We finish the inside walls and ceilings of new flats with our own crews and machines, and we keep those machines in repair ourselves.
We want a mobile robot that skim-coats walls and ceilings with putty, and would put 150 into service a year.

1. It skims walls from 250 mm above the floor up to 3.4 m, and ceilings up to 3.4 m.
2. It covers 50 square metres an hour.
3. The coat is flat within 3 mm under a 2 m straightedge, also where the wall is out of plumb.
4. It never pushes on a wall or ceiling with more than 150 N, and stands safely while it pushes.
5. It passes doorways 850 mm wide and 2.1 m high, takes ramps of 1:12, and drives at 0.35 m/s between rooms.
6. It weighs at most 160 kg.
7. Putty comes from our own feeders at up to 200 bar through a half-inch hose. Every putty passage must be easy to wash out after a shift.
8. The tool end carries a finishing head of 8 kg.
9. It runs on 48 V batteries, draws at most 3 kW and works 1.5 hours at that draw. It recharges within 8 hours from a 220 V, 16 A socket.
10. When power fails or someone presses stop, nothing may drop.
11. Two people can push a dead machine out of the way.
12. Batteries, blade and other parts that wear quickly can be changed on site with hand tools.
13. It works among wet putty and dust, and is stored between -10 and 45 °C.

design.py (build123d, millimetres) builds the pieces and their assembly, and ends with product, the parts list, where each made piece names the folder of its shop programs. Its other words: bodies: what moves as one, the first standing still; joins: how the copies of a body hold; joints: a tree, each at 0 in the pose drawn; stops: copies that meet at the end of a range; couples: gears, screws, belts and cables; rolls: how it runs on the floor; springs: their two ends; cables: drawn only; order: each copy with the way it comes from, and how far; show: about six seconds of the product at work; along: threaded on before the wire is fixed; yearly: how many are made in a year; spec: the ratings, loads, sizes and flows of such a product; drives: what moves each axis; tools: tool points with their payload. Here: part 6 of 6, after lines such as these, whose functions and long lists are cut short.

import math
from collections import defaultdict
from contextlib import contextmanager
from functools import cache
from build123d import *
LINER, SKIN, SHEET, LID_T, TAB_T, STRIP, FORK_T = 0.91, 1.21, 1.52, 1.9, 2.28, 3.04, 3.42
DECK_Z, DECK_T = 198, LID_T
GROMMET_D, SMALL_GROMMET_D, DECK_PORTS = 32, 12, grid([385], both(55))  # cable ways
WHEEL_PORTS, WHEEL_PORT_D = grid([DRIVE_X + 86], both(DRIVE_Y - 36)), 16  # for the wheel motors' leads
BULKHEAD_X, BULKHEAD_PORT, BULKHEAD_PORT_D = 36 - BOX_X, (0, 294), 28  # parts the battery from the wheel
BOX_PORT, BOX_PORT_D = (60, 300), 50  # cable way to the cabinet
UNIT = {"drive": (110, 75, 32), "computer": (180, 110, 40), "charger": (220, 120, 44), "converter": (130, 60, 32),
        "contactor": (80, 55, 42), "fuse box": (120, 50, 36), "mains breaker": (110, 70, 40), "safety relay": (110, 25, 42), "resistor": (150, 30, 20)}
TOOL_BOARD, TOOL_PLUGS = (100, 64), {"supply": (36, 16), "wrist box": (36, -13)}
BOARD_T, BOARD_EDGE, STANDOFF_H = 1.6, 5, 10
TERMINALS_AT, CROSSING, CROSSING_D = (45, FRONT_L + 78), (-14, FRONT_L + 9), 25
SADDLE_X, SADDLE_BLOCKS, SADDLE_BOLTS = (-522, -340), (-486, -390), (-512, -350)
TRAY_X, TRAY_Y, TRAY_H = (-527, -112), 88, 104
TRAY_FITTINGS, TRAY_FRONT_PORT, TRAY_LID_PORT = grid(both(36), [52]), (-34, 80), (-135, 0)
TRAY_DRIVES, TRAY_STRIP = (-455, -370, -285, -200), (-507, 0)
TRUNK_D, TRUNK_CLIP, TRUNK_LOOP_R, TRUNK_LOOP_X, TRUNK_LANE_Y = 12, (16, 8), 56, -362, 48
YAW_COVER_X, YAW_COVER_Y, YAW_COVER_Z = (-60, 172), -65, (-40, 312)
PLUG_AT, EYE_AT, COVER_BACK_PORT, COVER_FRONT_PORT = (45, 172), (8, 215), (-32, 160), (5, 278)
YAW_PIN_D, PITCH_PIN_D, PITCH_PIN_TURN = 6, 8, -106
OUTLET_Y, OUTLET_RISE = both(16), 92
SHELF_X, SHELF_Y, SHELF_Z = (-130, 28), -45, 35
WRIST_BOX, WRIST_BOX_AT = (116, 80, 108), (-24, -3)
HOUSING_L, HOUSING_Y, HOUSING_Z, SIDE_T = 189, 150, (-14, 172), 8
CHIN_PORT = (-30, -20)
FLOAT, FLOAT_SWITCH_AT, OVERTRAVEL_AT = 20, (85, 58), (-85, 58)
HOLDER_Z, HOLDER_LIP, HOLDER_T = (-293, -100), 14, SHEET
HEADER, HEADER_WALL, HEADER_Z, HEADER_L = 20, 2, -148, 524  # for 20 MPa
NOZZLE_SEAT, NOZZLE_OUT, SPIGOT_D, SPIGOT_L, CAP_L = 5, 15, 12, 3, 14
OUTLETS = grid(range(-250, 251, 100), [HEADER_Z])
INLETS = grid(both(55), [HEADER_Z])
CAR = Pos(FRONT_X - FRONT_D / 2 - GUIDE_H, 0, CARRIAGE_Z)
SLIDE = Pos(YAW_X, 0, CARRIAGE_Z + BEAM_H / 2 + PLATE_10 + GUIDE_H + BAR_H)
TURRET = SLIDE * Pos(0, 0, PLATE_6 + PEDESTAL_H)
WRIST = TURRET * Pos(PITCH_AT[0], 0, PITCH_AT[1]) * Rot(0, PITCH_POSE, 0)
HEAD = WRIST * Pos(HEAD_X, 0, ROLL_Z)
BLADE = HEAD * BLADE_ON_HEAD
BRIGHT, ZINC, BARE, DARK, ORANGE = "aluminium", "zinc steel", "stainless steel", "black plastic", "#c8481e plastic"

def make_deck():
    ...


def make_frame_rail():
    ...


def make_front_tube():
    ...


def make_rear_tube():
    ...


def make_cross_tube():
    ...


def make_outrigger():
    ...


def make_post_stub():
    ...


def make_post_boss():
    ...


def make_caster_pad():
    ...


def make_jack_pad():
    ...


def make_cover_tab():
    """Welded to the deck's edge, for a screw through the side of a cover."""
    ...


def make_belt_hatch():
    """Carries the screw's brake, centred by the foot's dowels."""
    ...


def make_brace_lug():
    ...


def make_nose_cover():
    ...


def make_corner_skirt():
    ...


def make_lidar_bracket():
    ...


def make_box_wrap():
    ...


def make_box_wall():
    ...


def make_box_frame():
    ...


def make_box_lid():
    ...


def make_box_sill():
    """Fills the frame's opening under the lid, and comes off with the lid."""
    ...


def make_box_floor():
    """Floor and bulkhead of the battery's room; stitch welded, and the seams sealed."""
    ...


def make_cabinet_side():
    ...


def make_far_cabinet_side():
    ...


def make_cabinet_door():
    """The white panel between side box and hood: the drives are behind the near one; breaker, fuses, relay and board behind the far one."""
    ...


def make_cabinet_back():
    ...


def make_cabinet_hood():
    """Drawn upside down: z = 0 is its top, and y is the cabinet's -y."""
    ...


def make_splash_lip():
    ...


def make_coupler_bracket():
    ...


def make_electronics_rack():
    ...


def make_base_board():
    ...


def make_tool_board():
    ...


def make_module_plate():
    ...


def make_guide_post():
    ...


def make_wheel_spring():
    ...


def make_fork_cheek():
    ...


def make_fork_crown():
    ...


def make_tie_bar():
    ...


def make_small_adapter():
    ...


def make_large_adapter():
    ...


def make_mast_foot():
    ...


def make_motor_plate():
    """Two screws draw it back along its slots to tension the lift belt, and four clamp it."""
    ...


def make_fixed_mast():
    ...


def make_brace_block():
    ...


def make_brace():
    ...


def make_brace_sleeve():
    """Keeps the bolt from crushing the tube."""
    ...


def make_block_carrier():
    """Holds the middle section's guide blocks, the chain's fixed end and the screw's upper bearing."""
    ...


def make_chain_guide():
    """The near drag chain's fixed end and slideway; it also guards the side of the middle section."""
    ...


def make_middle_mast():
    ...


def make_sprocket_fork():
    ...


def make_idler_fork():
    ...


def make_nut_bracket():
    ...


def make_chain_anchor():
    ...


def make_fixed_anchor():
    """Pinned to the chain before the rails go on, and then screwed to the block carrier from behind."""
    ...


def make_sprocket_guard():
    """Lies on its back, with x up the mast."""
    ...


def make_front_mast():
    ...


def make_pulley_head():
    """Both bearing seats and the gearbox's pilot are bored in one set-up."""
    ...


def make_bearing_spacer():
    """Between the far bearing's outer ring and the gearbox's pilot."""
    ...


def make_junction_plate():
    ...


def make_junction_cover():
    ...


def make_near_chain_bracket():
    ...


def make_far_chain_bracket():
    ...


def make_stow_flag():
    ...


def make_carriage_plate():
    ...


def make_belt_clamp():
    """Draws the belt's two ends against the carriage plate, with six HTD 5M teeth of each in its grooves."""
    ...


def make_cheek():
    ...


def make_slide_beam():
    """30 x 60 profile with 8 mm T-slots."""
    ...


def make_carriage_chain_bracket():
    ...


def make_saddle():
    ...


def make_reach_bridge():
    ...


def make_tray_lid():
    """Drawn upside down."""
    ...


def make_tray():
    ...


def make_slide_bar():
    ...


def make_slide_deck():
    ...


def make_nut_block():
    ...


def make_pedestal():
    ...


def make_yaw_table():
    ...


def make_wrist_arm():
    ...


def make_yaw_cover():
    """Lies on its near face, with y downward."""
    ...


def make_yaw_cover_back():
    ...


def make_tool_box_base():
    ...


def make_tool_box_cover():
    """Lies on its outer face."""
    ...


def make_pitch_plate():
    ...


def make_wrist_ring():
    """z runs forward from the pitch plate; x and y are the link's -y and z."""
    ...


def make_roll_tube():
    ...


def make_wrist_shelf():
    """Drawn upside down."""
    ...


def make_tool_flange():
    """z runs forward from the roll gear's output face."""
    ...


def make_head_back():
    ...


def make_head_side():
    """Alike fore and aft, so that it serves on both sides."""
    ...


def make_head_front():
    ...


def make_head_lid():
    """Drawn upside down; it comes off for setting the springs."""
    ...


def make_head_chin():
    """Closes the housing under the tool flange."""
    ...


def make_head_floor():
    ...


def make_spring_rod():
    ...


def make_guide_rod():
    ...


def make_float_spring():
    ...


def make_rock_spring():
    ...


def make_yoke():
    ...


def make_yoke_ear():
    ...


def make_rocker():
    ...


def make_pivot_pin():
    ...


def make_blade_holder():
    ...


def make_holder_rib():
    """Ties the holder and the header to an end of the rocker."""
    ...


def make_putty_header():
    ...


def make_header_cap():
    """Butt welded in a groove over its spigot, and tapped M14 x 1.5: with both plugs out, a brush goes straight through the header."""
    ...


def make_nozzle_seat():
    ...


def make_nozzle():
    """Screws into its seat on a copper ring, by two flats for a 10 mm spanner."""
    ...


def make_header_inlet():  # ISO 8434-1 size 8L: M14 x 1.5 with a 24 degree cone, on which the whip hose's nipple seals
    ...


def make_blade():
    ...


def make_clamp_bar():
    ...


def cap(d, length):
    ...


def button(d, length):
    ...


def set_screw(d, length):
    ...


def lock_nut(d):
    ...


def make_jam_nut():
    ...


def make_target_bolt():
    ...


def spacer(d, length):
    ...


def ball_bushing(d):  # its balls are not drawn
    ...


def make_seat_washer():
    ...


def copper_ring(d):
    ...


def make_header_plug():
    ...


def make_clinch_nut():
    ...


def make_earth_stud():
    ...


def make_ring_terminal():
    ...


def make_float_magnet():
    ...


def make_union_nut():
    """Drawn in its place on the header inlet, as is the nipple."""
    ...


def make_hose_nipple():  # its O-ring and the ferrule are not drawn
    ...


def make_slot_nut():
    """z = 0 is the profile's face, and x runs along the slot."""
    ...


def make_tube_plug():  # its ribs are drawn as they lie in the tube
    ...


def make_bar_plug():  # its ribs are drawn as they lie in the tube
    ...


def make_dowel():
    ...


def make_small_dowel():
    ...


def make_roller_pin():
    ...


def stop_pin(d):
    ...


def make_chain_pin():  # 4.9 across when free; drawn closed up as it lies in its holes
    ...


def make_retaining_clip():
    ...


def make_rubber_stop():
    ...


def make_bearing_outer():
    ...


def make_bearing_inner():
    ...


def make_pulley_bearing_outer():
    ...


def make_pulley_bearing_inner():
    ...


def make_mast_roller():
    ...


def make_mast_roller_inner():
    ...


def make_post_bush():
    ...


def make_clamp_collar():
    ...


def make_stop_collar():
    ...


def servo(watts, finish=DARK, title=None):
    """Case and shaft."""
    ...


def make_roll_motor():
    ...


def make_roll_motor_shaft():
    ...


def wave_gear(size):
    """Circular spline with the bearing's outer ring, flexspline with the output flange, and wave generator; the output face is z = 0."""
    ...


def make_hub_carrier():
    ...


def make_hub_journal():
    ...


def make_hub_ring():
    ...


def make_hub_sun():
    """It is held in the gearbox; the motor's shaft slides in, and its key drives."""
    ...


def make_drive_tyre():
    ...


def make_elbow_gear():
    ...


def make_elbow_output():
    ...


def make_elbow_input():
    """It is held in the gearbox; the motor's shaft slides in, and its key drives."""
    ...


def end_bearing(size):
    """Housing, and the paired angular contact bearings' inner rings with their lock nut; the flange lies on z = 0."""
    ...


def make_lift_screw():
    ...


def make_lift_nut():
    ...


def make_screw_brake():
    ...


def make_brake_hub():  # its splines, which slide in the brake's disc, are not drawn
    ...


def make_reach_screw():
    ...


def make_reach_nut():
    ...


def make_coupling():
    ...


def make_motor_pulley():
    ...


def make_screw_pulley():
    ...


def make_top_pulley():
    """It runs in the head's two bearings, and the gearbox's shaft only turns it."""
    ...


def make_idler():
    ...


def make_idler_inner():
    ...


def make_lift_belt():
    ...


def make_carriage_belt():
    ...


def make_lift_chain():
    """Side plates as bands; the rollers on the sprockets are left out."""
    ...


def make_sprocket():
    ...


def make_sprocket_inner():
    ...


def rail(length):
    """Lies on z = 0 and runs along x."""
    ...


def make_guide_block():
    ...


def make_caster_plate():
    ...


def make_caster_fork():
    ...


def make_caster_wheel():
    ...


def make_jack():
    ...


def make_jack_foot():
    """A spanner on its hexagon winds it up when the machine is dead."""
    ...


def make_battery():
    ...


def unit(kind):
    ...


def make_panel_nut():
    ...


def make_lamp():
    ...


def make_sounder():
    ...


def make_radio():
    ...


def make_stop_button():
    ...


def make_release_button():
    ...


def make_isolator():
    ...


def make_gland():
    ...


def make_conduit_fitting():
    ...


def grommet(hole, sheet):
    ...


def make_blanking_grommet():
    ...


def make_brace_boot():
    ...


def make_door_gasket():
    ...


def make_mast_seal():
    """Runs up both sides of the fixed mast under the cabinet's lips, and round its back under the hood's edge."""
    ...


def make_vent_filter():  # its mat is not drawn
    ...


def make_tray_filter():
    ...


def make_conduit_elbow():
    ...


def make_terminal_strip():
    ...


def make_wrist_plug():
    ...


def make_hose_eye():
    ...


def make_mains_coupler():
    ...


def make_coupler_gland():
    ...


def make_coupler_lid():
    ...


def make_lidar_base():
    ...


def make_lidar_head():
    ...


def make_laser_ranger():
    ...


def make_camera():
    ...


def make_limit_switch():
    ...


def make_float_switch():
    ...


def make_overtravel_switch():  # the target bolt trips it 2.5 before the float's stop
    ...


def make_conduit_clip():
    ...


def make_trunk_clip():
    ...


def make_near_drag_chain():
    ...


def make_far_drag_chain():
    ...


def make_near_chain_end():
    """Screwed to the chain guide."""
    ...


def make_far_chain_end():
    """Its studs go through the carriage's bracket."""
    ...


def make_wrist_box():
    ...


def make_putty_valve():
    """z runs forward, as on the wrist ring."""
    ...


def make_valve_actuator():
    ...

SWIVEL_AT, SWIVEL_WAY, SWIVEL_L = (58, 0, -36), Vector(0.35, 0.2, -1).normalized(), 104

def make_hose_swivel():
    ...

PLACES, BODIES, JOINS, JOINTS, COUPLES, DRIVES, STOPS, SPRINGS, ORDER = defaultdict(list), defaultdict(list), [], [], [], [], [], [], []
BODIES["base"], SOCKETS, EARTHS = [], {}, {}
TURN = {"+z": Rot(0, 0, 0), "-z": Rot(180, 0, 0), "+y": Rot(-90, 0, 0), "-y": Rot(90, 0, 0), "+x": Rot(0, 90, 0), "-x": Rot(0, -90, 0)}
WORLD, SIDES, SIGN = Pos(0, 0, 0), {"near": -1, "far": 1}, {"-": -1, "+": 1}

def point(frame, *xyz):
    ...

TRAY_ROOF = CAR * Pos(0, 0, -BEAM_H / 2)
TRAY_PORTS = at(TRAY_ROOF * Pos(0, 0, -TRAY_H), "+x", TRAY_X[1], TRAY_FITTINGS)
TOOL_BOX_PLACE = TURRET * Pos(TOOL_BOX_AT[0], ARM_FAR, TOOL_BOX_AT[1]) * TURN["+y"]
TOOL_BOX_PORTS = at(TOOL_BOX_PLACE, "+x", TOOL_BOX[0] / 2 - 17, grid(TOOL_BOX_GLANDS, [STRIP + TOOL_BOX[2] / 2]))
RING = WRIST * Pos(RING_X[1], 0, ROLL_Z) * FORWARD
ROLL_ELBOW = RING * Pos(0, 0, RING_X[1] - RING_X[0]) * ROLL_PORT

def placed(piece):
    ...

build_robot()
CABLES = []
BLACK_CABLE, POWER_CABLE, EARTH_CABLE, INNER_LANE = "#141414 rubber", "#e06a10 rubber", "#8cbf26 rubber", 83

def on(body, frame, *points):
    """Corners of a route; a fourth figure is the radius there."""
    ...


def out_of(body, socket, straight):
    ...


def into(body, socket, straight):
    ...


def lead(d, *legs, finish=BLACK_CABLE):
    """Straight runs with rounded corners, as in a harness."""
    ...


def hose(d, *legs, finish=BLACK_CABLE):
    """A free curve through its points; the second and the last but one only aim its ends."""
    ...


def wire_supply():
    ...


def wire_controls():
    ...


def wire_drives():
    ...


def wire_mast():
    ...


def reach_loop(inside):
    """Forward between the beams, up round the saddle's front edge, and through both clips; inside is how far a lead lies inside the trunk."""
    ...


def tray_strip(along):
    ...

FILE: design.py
def tray_terminal(number, along):
    _, height, depth = UNIT["drive"]
    place = TRAY_ROOF * Pos(TRAY_DRIVES[number], 0, -LID_T) * TURN["-z"] * Rot(0, 0, 90)
    return on("carriage", place, (along, height / 2 - 5, depth - 8), (along, height / 2 - 5, 75))


def wire_arm():
    car, turret, wrist = [lambda *points, body=body, frame=frame: on(body, frame, *points) for body, frame in (("carriage", CAR), ("turret", TURRET), ("wrist", WRIST))]
    for k in range(3):
        lead(6, tray_terminal(k + 1, 15), tray_terminal(k, 30)[::-1], finish=POWER_CABLE)
        lead(6, tray_terminal(k + 1, 5), tray_terminal(k, -4)[::-1])
        lead(6, tray_terminal(k, -30 + 8 * k), on("carriage", TRAY_PORTS[0], (0, 4 - 4 * k, -50), (0, 4 - 4 * k, 8)))
    lead(6, tray_strip(-28), tray_terminal(0, 5)[::-1])
    lead(6, tray_strip(-8), on("carriage", TRAY_PORTS[0], (4, 0, -50), (4, 0, 8)))
    lead(6, tray_terminal(3, -30), car((*TRAY_LID_PORT, -105)), into(*SOCKETS["reach screw"], 0)[1:])
    lead(5, car((SADDLE_X[0] - 30, -54, 17), (SADDLE_X[0] - 30, -80, 17), (SADDLE_X[0] - 30, -80, -54), (SADDLE_X[0] - 30, -34, -54), (TRAY_X[0] + 20, -34, -54), (TRAY_X[0] + 30, -34, -100)), tray_terminal(0, -10)[::-1])
    hub, board = (135, 0), lambda name: on("turret", TOOL_BOX_PLACE, (TOOL_PLUGS[name][0] + 3, -TOOL_PLUGS[name][1], STRIP + STANDOFF_H + 8))
    # For the yaw: half a loose turn round the pedestal, and a bight in the cover's open rear bay; 550 in all, where the full yaw asks for 490
    round_pedestal = on("slide", SLIDE, (-95, -TRUNK_LOOP_R, -40), (-95, 35, 28), (-40, 88, 28)) + turret((40, 84, -30), (78, 45, -30), (162, 45, -28), (162, -45, -30), (92, -42, 6), (*hub, 60))
    lead(TRUNK_D, out_of("carriage", TRAY_PORTS[0] * Pos(0, 0, 8), 78), car((-26, 20, -18), (-100, TRUNK_LANE_Y, -23)), reach_loop(0), round_pedestal)
    split = turret((hub[0], 0, 60))
    lead(8, split, turret((hub[0], 0, 115)), out_of(*SOCKETS["yaw rotor"], 0)[:1])
    lead(8, split, turret((hub[0], 10, 185), (COVER_BACK_PORT[0], 10, 170), (COVER_BACK_PORT[0], 50, COVER_BACK_PORT[1]), (COVER_BACK_PORT[0], 210, COVER_BACK_PORT[1])), into(*SOCKETS["pitch rotor"], 60))
    lead(8, split, turret((hub[0], -15, PLUG_AT[1]), (PLUG_AT[0], -15, PLUG_AT[1]), (PLUG_AT[0], YAW_COVER_Y + 10, PLUG_AT[1])))
    lead(6, split, turret((hub[0], 5, 283), (-110, 5, 283), (-140, 45, 392)), into("turret", TOOL_BOX_PORTS[0], 80)[:1], board("supply"))
    stand_off = YAW_COVER_Y - 25
    hose(7, turret((PLUG_AT[0] - 125, stand_off + 4, PLUG_AT[1]), (-84, stand_off + 4, 172), (-106, stand_off, 147), (-80, stand_off, 121), (-20, stand_off, 120), (30, stand_off, 126), (50, stand_off + 4, 145), (56, stand_off + 4, 155)))
    hose(18, turret((50, stand_off + 2, 200), (40, stand_off + 2, 205), (EYE_AT[0], stand_off, EYE_AT[1]), (EYE_AT[0] - 50, stand_off - 6, EYE_AT[1] + 10)),
         wrist((83, -135, 56), (-53, -165, 54), (-165, -175, 36), (-218, -172, -18), (-204, -148, -82)), on("wrist", ROLL_ELBOW, (62, 0, 22), (30, 0, 22)))
    lead(5, on("wrist", ROLL_ELBOW, (30, 0, 22), (0, 0, 22, 15), (0, 0, -17), (30, -45, -25), (30, -85, -25)), on(*SOCKETS["tool roll rotor"], (-62, 0, -6.5), (-15, 0, -6.5)))
    gland = (WRIST_BOX_AT[0] + WRIST_BOX[0] / 2 + 12, WRIST_BOX_AT[1], SHELF_Z + LID_T + 40)
    box = lambda dy, dz: wrist((gland[0] + 35, gland[1] + dy, gland[2] + dz), (gland[0], gland[1] + dy, gland[2] + dz))
    lead(7, board("wrist box"), out_of("turret", TOOL_BOX_PORTS[1], 60)[1:], turret((-170, 40, 350), (-150, 10, 290)), box(0, 5))
    lead(5, on("wrist", RING, (0, 26, -170), (0, 110, -170)), box(-5, -4))
    for y, z in (FLOAT_SWITCH_AT, OVERTRAVEL_AT):
        lead(4, on("head", HEAD, (18 - HOUSING_L, y, z), (-110, y, z), (*CHIN_PORT, -10), (*CHIN_PORT, -40)))
    # Their common lead hangs in a bight of 500 across the roll joint, where half a turn asks for 370
    bight = on("head", HEAD, (*CHIN_PORT, -40), (*CHIN_PORT, -128), (35, -20, -120), (35, 165, -100))
    lead(6, bight, wrist((-160, 165, -190), (-132, -20, -213), (-73, -20, -192), (-20, -10, -182), (50, 36, -130), (70, 36, 20)), box(5, -4))


def lay_hoses():
    # The whip hoses are 920 long and swing out sideways over the head; half a turn of it asks for 830
    arches = ([(70, 70, 185), (10, 185, 222), (-90, 225, 232), (-170, 150, 228), (-195, 45, 215), (-220, -35, 180)],
              [(95, -10, 215), (55, -120, 228), (-30, -185, 215), (-115, -135, 225), (-165, -30, 246), (-210, 40, 218)])
    for (y, z), outlet, arch in zip(INLETS, OUTLET_Y, arches):
        start = on("wrist", RING, (-outlet, OUTLET_RISE, -10), (-outlet, OUTLET_RISE, 0), (-outlet, OUTLET_RISE + 3, 92))
        over = on("wrist", WRIST, (-176, outlet + 12, 52)) + on("head", HEAD, *arch)
        hose(14, start, over, on("blade", BLADE, (HOLDER_T + HEADER + 29, y, z), (HOLDER_T + HEADER + 28, y, z)))
    mouth = Vector(SWIVEL_AT) + Vector(14, 0, 0) + SWIVEL_WAY * SWIVEL_L
    hose(20, on("wrist", RING, tuple(mouth), tuple(mouth + SWIVEL_WAY * 4)), on("slide", WORLD, (-583, -130, 2243), (-377, -230, 2120), (-208, -330, 1956)),
         on("base", WORLD, (447, -860, 969), (480, -880, 816), (457, -890, 651), (372, -900, 480), (233, -900, 300), (95, -905, 150), (0, -975, 40), (-11, -1156, 10), (-8, -1200, 10), (-8, -1260, 10)), finish="#1673d2 rubber")


for run in (wire_supply, wire_controls, wire_drives, wire_mast, wire_arm, lay_hoses):
    run()

if __name__ == "__main__":
    assembly = Compound(children=[
        *placed(make_deck),  # Deck
        *placed(make_clinch_nut),  # Clinch nut
        *placed(make_frame_rail),  # Frame rail
        *placed(make_front_tube),  # Front tube
        *placed(make_rear_tube),  # Rear tube
        *placed(make_cross_tube),  # Cross tube
        *placed(make_outrigger),  # Outrigger
        *placed(make_post_stub),  # Post stub
        *placed(make_post_boss),  # Post boss
        *placed(make_jack_pad),  # Jack pad
        *placed(make_caster_pad),  # Caster pad
        *placed(make_brace_lug),  # Brace lug
        *placed(make_cover_tab),  # Cover tab
        *placed(make_caster_plate),  # Caster plate
        *placed(make_caster_fork),  # Caster fork
        *placed(make_caster_wheel),  # Caster wheel
        *placed(make_jack),  # Jack
        *placed(make_jack_foot),  # Jack foot
        *placed(make_earth_stud),  # Earth stud
        *placed(make_ring_terminal),  # Ring terminal
        *placed(grommet(GROMMET_D, DECK_T)),  # Grommet 32x2
        *placed(grommet(WHEEL_PORT_D, DECK_T)),  # Grommet 16x2
        *placed(make_module_plate),  # Module plate
        *placed(make_post_bush),  # Post bush
        *placed(wave_gear(20)[0]),  # Circular spline 20
        *placed(wave_gear(20)[1]),  # Flexspline 20
        *placed(wave_gear(20)[2]),  # Wave generator 20
        *placed(make_small_adapter),  # Small adapter
        *placed(servo(100)[0]),  # Motor 100 W
        *placed(servo(100)[1]),  # Motor 100 W shaft
        *placed(make_jam_nut),  # Jam nut
        *placed(make_wheel_spring),  # Wheel spring
        *placed(make_guide_post),  # Guide post
        *placed(make_fork_crown),  # Fork crown
        *placed(make_fork_cheek),  # Fork cheek
        *placed(make_hub_ring),  # Hub ring
        *placed(make_hub_sun),  # Hub sun
        *placed(make_hub_carrier),  # Hub carrier
        *placed(make_hub_journal),  # Hub journal
        *placed(make_drive_tyre),  # Drive tyre
        *placed(servo(400)[0]),  # Motor 400 W
        *placed(servo(400)[1]),  # Motor 400 W shaft
        *placed(make_tie_bar),  # Tie bar
        *placed(make_nose_cover),  # Nose cover
        *placed(make_corner_skirt),  # Corner skirt
        *placed(spacer(4, 30)),  # Spacer M4x30
        *placed(make_lidar_bracket),  # Lidar bracket
        *placed(make_lidar_base),  # Lidar base
        *placed(make_lidar_head),  # Lidar head
        *placed(make_mast_foot),  # Mast foot
        *placed(make_dowel),  # Dowel
        *placed(end_bearing(15)[1]),  # End bearing FK15 inner
        *placed(end_bearing(15)[0]),  # End bearing FK15
        *placed(make_lift_screw),  # Lift screw
        *placed(make_lift_nut),  # Lift nut
        *placed(make_fixed_mast),  # Fixed mast
        *placed(make_mast_seal),  # Mast seal
        *placed(make_screw_pulley),  # Screw pulley
        *placed(make_motor_plate),  # Motor plate
        *placed(servo(750)[0]),  # Motor 750 W
        *placed(servo(750)[1]),  # Motor 750 W shaft
        *placed(make_motor_pulley),  # Motor pulley
        *placed(make_lift_belt),  # Lift belt
        *placed(make_belt_hatch),  # Belt hatch
        *placed(make_brake_hub),  # Brake hub
        *placed(make_screw_brake),  # Screw brake
        *placed(make_electronics_rack),  # Electronics rack
        *placed(unit("drive")),  # Servo drive
        *placed(unit("computer")),  # Computer
        *placed(unit("charger")),  # Charger
        *placed(unit("converter")),  # Converter
        *placed(unit("contactor")),  # Contactor
        *placed(unit("fuse box")),  # Fuse box
        *placed(unit("mains breaker")),  # Mains breaker
        *placed(unit("safety relay")),  # Safety relay
        *placed(unit("resistor")),  # Resistor
        *placed(spacer(3, 10)),  # Spacer M3x10
        *placed(make_base_board),  # Base board
        *placed(make_cabinet_side),  # Cabinet side
        *placed(make_door_gasket),  # Door gasket
        *placed(grommet(SMALL_GROMMET_D, SKIN)),  # Grommet 12x1
        *placed(grommet(BOX_PORT_D, SKIN)),  # Grommet 50x1
        *placed(make_far_cabinet_side),  # Far cabinet side
        *placed(make_cabinet_back),  # Cabinet back
        *placed(make_vent_filter),  # Vent filter
        *placed(make_isolator),  # Isolator
        *placed(make_release_button),  # Release button
        *placed(make_panel_nut),  # Panel nut
        *placed(make_cabinet_hood),  # Cabinet hood
        *placed(make_splash_lip),  # Splash lip
        *placed(grommet(GROMMET_D, SKIN)),  # Grommet 32x1
        *placed(make_brace_boot),  # Brace boot
        *placed(make_lamp),  # Lamp
        *placed(make_sounder),  # Sounder
        *placed(make_radio),  # Radio
        *placed(make_stop_button),  # Stop button
        *placed(make_gland),  # Gland
        *placed(make_coupler_bracket),  # Coupler bracket
        *placed(make_mains_coupler),  # Mains coupler
        *placed(make_coupler_gland),  # Coupler gland
        *placed(make_coupler_lid),  # Coupler lid
        *placed(make_cabinet_door),  # Cabinet door
        *placed(make_brace_block),  # Brace block
        *placed(make_brace),  # Brace
        *placed(make_brace_sleeve),  # Brace sleeve
        *placed(make_tube_plug),  # Tube plug
        *placed(make_blanking_grommet),  # Blanking grommet
        *placed(make_middle_mast),  # Middle mast
        *placed(make_front_mast),  # Front mast
        *placed(rail(1600)),  # Rail 1600
        *placed(make_guide_block),  # Guide block
        *placed(rail(1360)),  # Rail 1360
        *placed(make_chain_anchor),  # Chain anchor
        *placed(make_idler_fork),  # Idler fork
        *placed(make_idler),  # Idler
        *placed(make_idler_inner),  # Idler inner
        *placed(make_pulley_head),  # Pulley head
        *placed(make_rubber_stop),  # Rubber stop
        *placed(make_top_pulley),  # Top pulley
        *placed(make_pulley_bearing_inner),  # Pulley bearing inner
        *placed(make_pulley_bearing_outer),  # Pulley bearing outer
        *placed(make_bearing_spacer),  # Bearing spacer
        *placed(make_elbow_output),  # Elbow output
        *placed(make_elbow_input),  # Elbow input
        *placed(make_elbow_gear),  # Elbow gear
        *placed(make_carriage_plate),  # Carriage plate
        *placed(make_belt_clamp),  # Belt clamp
        *placed(make_carriage_belt),  # Carriage belt
        *placed(make_sprocket_fork),  # Sprocket fork
        *placed(make_sprocket),  # Sprocket
        *placed(make_sprocket_inner),  # Sprocket inner
        *placed(make_lift_chain),  # Lift chain
        *placed(make_fixed_anchor),  # Fixed anchor
        *placed(make_chain_pin),  # Chain pin
        *placed(rail(1240)),  # Rail 1240
        *placed(spacer(6, 10)),  # Spacer M6x10
        *placed(make_nut_bracket),  # Nut bracket
        *placed(make_mast_roller),  # Mast roller
        *placed(make_mast_roller_inner),  # Mast roller inner
        *placed(make_roller_pin),  # Roller pin
        *placed(make_block_carrier),  # Block carrier
        *placed(make_bearing_outer),  # Bearing outer
        *placed(make_bearing_inner),  # Bearing inner
        *placed(spacer(4, 55)),  # Spacer M4x55
        *placed(make_sprocket_guard),  # Sprocket guard
        *placed(make_chain_guide),  # Chain guide
        *placed(make_limit_switch),  # Limit switch
        *placed(spacer(4, 10)),  # Spacer M4x10
        *placed(make_stow_flag),  # Stow flag
        *placed(make_near_drag_chain),  # Near drag chain
        *placed(make_near_chain_end),  # Near chain end
        *placed(make_near_chain_bracket),  # Near chain bracket
        *placed(make_far_chain_bracket),  # Far chain bracket
        *placed(make_far_drag_chain),  # Far drag chain
        *placed(make_far_chain_end),  # Far chain end
        *placed(make_conduit_clip),  # Conduit clip
        *placed(spacer(4, 22)),  # Spacer M4x22
        *placed(make_junction_plate),  # Junction plate
        *placed(grommet(CROSSING_D, STRIP)),  # Grommet 25x3
        *placed(make_terminal_strip),  # Terminal strip
        *placed(make_junction_cover),  # Junction cover
        *placed(make_box_wrap),  # Box wrap
        *placed(make_box_wall),  # Box wall
        *placed(make_box_floor),  # Box floor
        *placed(make_box_frame),  # Box frame
        *placed(grommet(BOX_PORT_D, LINER)),  # Grommet 50x0.9
        *placed(grommet(BULKHEAD_PORT_D, LINER)),  # Grommet 28x0.9
        *placed(make_battery),  # Battery
        *placed(make_box_sill),  # Box sill
        *placed(make_box_lid),  # Box lid
        *placed(make_slide_beam),  # Slide beam
        *placed(make_slot_nut),  # Slot nut
        *placed(make_cheek),  # Cheek
        *placed(make_carriage_chain_bracket),  # Carriage chain bracket
        *placed(make_reach_bridge),  # Reach bridge
        *placed(end_bearing(12)[1]),  # End bearing FK12 inner
        *placed(end_bearing(12)[0]),  # End bearing FK12
        *placed(make_coupling),  # Coupling
        *placed(servo(200, ORANGE, "Reach motor")[0]),  # Reach motor
        *placed(servo(200, ORANGE, "Reach motor")[1]),  # Reach motor shaft
        *placed(make_slide_deck),  # Slide deck
        *placed(make_slide_bar),  # Slide bar
        *placed(make_bar_plug),  # Bar plug
        *placed(make_nut_block),  # Nut block
        *placed(make_trunk_clip),  # Trunk clip
        *placed(make_camera),  # Camera
        *placed(make_yaw_table),  # Yaw table
        *placed(make_small_dowel),  # Small dowel
        *placed(stop_pin(YAW_PIN_D)),  # Stop pin 6
        *placed(stop_pin(PITCH_PIN_D)),  # Stop pin 8
        *placed(wave_gear(25)[0]),  # Circular spline 25
        *placed(wave_gear(25)[1]),  # Flexspline 25
        *placed(wave_gear(25)[2]),  # Wave generator 25
        *placed(make_large_adapter),  # Large adapter
        *placed(servo(200)[0]),  # Motor 200 W
        *placed(servo(200)[1]),  # Motor 200 W shaft
        *placed(make_pedestal),  # Pedestal
        *placed(make_reach_screw),  # Reach screw
        *placed(make_reach_nut),  # Reach nut
        *placed(make_stop_collar),  # Stop collar
        *placed(rail(460)),  # Rail 460
        *placed(make_saddle),  # Saddle
        *placed(make_laser_ranger),  # Laser ranger
        *placed(make_tray_lid),  # Tray lid
        *placed(grommet(SMALL_GROMMET_D, LID_T)),  # Grommet 12x2
        *placed(make_tray_filter),  # Tray filter
        *placed(make_tray),  # Tray
        *placed(make_conduit_fitting),  # Conduit fitting
        *placed(make_wrist_arm),  # Wrist arm
        *placed(make_yaw_cover),  # Yaw cover
        *placed(make_wrist_plug),  # Wrist plug
        *placed(make_hose_eye),  # Hose eye
        *placed(make_yaw_cover_back),  # Yaw cover back
        *placed(make_tool_box_base),  # Tool box base
        *placed(make_tool_board),  # Tool board
        *placed(make_tool_box_cover),  # Tool box cover
        *placed(make_pitch_plate),  # Pitch plate
        *placed(make_wrist_ring),  # Wrist ring
        *placed(make_putty_valve),  # Putty valve
        *placed(make_valve_actuator),  # Valve actuator
        *placed(make_hose_swivel),  # Hose swivel
        *placed(make_roll_tube),  # Roll tube
        *placed(make_roll_motor),  # Roll motor
        *placed(make_roll_motor_shaft),  # Roll motor shaft
        *placed(make_conduit_elbow),  # Conduit elbow
        *placed(make_wrist_shelf),  # Wrist shelf
        *placed(make_wrist_box),  # Wrist box
        *placed(make_tool_flange),  # Tool flange
        *placed(make_head_back),  # Head back
        *placed(make_head_chin),  # Head chin
        *placed(make_head_floor),  # Head floor
        *placed(ball_bushing(12)),  # Ball bushing 12
        *placed(make_head_side),  # Head side
        *placed(make_head_front),  # Head front
        *placed(ball_bushing(8)),  # Ball bushing 8
        *placed(make_float_switch),  # Float switch
        *placed(make_overtravel_switch),  # Overtravel switch
        *placed(make_target_bolt),  # Target bolt
        *placed(make_spring_rod),  # Spring rod
        *placed(make_clamp_collar),  # Clamp collar
        *placed(make_float_spring),  # Float spring
        *placed(make_seat_washer),  # Seat washer
        *placed(make_guide_rod),  # Guide rod
        *placed(make_yoke),  # Yoke
        *placed(make_float_magnet),  # Float magnet
        *placed(make_yoke_ear),  # Yoke ear
        *placed(make_head_lid),  # Head lid
        *placed(make_putty_header),  # Putty header
        *placed(make_header_cap),  # Header cap
        *placed(make_header_inlet),  # Header inlet
        *placed(make_nozzle_seat),  # Nozzle seat
        *placed(make_blade_holder),  # Blade holder
        *placed(make_holder_rib),  # Holder rib
        *placed(copper_ring(14)),  # Copper ring 14
        *placed(make_header_plug),  # Header plug
        *placed(copper_ring(8)),  # Copper ring 8
        *placed(make_nozzle),  # Nozzle
        *placed(make_hose_nipple),  # Hose nipple
        *placed(make_union_nut),  # Union nut
        *placed(make_blade),  # Blade
        *placed(make_clamp_bar),  # Clamp bar
        *placed(make_rocker),  # Rocker
        *placed(make_rock_spring),  # Rock spring
        *placed(make_pivot_pin),  # Pivot pin
        *placed(make_retaining_clip),  # Retaining clip
        *placed(button(4, 6)),  # Button screw M4x6
        *placed(button(4, 8)),  # Button screw M4x8
        *placed(button(4, 10)),  # Button screw M4x10
        *placed(button(4, 12)),  # Button screw M4x12
        *placed(button(4, 14)),  # Button screw M4x14
        *placed(button(4, 16)),  # Button screw M4x16
        *placed(button(4, 35)),  # Button screw M4x35
        *placed(button(4, 40)),  # Button screw M4x40
        *placed(button(5, 8)),  # Button screw M5x8
        *placed(button(5, 10)),  # Button screw M5x10
        *placed(button(5, 12)),  # Button screw M5x12
        *placed(button(6, 12)),  # Button screw M6x12
        *placed(button(6, 16)),  # Button screw M6x16
        *placed(button(6, 20)),  # Button screw M6x20
        *placed(cap(3, 10)),  # Cap screw M3x10

        *placed(cap(3, 16)),  # Cap screw M3x16
        *placed(cap(4, 6)),  # Cap screw M4x6
        *placed(cap(4, 8)),  # Cap screw M4x8
        *placed(cap(4, 10)),  # Cap screw M4x10
        *placed(cap(4, 12)),  # Cap screw M4x12
        *placed(cap(4, 14)),  # Cap screw M4x14
        *placed(cap(4, 16)),  # Cap screw M4x16
        *placed(cap(4, 18)),  # Cap screw M4x18
        *placed(cap(4, 20)),  # Cap screw M4x20
        *placed(cap(4, 25)),  # Cap screw M4x25
        *placed(cap(4, 35)),  # Cap screw M4x35
        *placed(cap(4, 40)),  # Cap screw M4x40
        *placed(cap(4, 65)),  # Cap screw M4x65
        *placed(cap(5, 12)),  # Cap screw M5x12
        *placed(cap(5, 14)),  # Cap screw M5x14
        *placed(cap(5, 16)),  # Cap screw M5x16
        *placed(cap(5, 18)),  # Cap screw M5x18
        *placed(cap(5, 20)),  # Cap screw M5x20
        *placed(cap(5, 22)),  # Cap screw M5x22
        *placed(cap(5, 25)),  # Cap screw M5x25
        *placed(cap(5, 30)),  # Cap screw M5x30
        *placed(cap(5, 90)),  # Cap screw M5x90
        *placed(cap(6, 10)),  # Cap screw M6x10
        *placed(cap(6, 12)),  # Cap screw M6x12
        *placed(cap(6, 14)),  # Cap screw M6x14
        *placed(cap(6, 16)),  # Cap screw M6x16
        *placed(cap(6, 18)),  # Cap screw M6x18
        *placed(cap(6, 20)),  # Cap screw M6x20
        *placed(cap(6, 22)),  # Cap screw M6x22
        *placed(cap(6, 25)),  # Cap screw M6x25
        *placed(cap(6, 30)),  # Cap screw M6x30
        *placed(cap(6, 35)),  # Cap screw M6x35
        *placed(cap(6, 40)),  # Cap screw M6x40
        *placed(cap(6, 50)),  # Cap screw M6x50
        *placed(cap(6, 70)),  # Cap screw M6x70
        *placed(cap(8, 12)),  # Cap screw M8x12
        *placed(cap(8, 20)),  # Cap screw M8x20
        *placed(cap(8, 25)),  # Cap screw M8x25
        *placed(cap(8, 40)),  # Cap screw M8x40
        *placed(cap(8, 50)),  # Cap screw M8x50
        *placed(cap(10, 60)),  # Cap screw M10x60
        *placed(lock_nut(4)),  # Lock nut M4
        *placed(lock_nut(5)),  # Lock nut M5
        *placed(lock_nut(8)),  # Lock nut M8
        *placed(lock_nut(10)),  # Lock nut M10
        *placed(set_screw(4, 6)),  # Set screw M4x6
        *placed(set_screw(4, 20)),  # Set screw M4x20
        *placed(set_screw(5, 16)),  # Set screw M5x16
    ])

product = {
    "name": "Wall skim-coating robot",
    "yearly": 150,
    "pieces": {piece.title: piece.entry for piece in PLACES},
    "bodies": dict(BODIES),
    "joins": JOINS,
    "joints": JOINTS,
    "couples": COUPLES,
    "drives": DRIVES,
    "stops": STOPS,
    "springs": SPRINGS,
    "order": ORDER,
    "rolls": {"along": [0, 1, 0], "wheels": [["near wheel", "Drive tyre-1"], ["far wheel", "Drive tyre-2"], *[[f"caster wheel {k}", f"Caster wheel-{k}"] for k in range(1, 5)]]},
    "tools": [{"on": "Tool flange-1", "at": point(HEAD), "payload_kg": 8}],
    # Rails
    #   220 V, 16 A: mains coupler > gland > residual current breaker > charger, 54 V 18 A > 25 A fuse; deck, rack, hood, back and sides each have an earth lead
    #   48 V, 2 x 62.5 A: two batteries > isolator > 80 A fuse > contactor with precharge > ten drives in a chain; 16 mm2 to the contactor,
    #     10 mm2 to the drives in the cabinet, 30 A fuse and 4 mm2 through both drag chains to the tray. The braking resistor hangs on the lift drive.
    #   24 V, 15 A: 15 A fuse > converter > base board, which has a fuse for each branch:
    #     2.5 A computer; 1 A safety relay and contactor coil; 0.5 A lamp, sounder and stow switch; 2.5 A logic and brakes of the cabinet's drives;
    #     2 A up the mast to the tray's drives, their brakes and the tool board; 6.3 A jacks and 1.6 A putty valve, each through a contact of the safety relay
    #   5 V, 1 A for the logic: a regulator on each board
    # Through the near drag chain: carriage motor, 48 V, control lead (24 V, valve supply, CAN, safe torque off, overtravel) and the camera's Ethernet;
    #   the last three go on through the far one. The control lead ends on the tray's terminal strip, which feeds the drives there and, by the trunk, the tool board
    # Drives, each 20 A and 40 A peak; one hybrid lead takes phases, encoder and brake to its motor
    #   cabinet: lift (750 W, 19 A; the brake on the screw has a lead of its own), carriage (400 W, 10 A, brake; near drag chain, conduit, junction box),
    #     two wheels (400 W, 10 A, brakes) and two steering motors (100 W, 3 A), through the side boxes
    #   tray: reach and yaw (200 W, 5 A), pitch (400 W, 10 A, brake), tool roll (100 W, 3 A, brake; wrist plug and arched conduit)
    # CAN, one line with a resistor at each end: computer > cabinet's drives > base board > tray's drives > tool board
    # Computer: feeds and reads the lidar, the radio and the depth camera
    # Base board: four jacks (1.3 A each), lamp, sounder, stow switch
    # Tool board, through the wrist box: putty valve (0.9 A); behind a 0.25 A fuse, pressure transmitter, float sensor and overtravel switch
    # Drives' inputs: laser ranger, carriage limit switch
    # Stop button and overtravel switch, two channels each > safety relay > contactor coil, safe torque off of all ten drives, supply of jacks and valve;
    #   without current the brakes fall in and the valve's spring shuts it. After an overtravel the unbraked slide is pushed back by the float or by hand
    # Release button: while held, it bridges the overtravel switch's two channels, never the stop button's, so that the braked axes can creep off a ceiling
    "cables": CABLES,
    "show": [
        {"move": {"reach": -10, "float": 10}, "seconds": 0.3},
        {"move": {"carriage": -1000, "lift": -200}, "seconds": 1.5},
        {"move": {"reach": 150, "float": 0}, "seconds": 0.3},
        {"move": {"tool roll": 180, "pitch": -16, "roll": 550}, "seconds": 0.9},
        {"move": {"reach": -10, "float": 10}, "seconds": 0.3},
        {"move": {"carriage": 0, "lift": 0}, "seconds": 1.3},
        {"move": {"reach": 150, "float": 0, "carriage": -450, "pitch": 45, "yaw": 60, "tool roll": 0}, "seconds": 0.9},
        {"move": {"reach": 0, "carriage": 0, "pitch": 0, "yaw": 0, "roll": 0}, "seconds": 0.9},
    ],
    "spec": {"grams": 160000, "volts": 48, "watts": 3000,
             "flows": [{"of": "putty", "bar": 200, "in": point(BLADE, HOLDER_T + HEADER + 23, *INLETS[0]), "out": point(BLADE, 2 - NOZZLE_OUT, *OUTLETS[0]), "bore": 4}]},
}
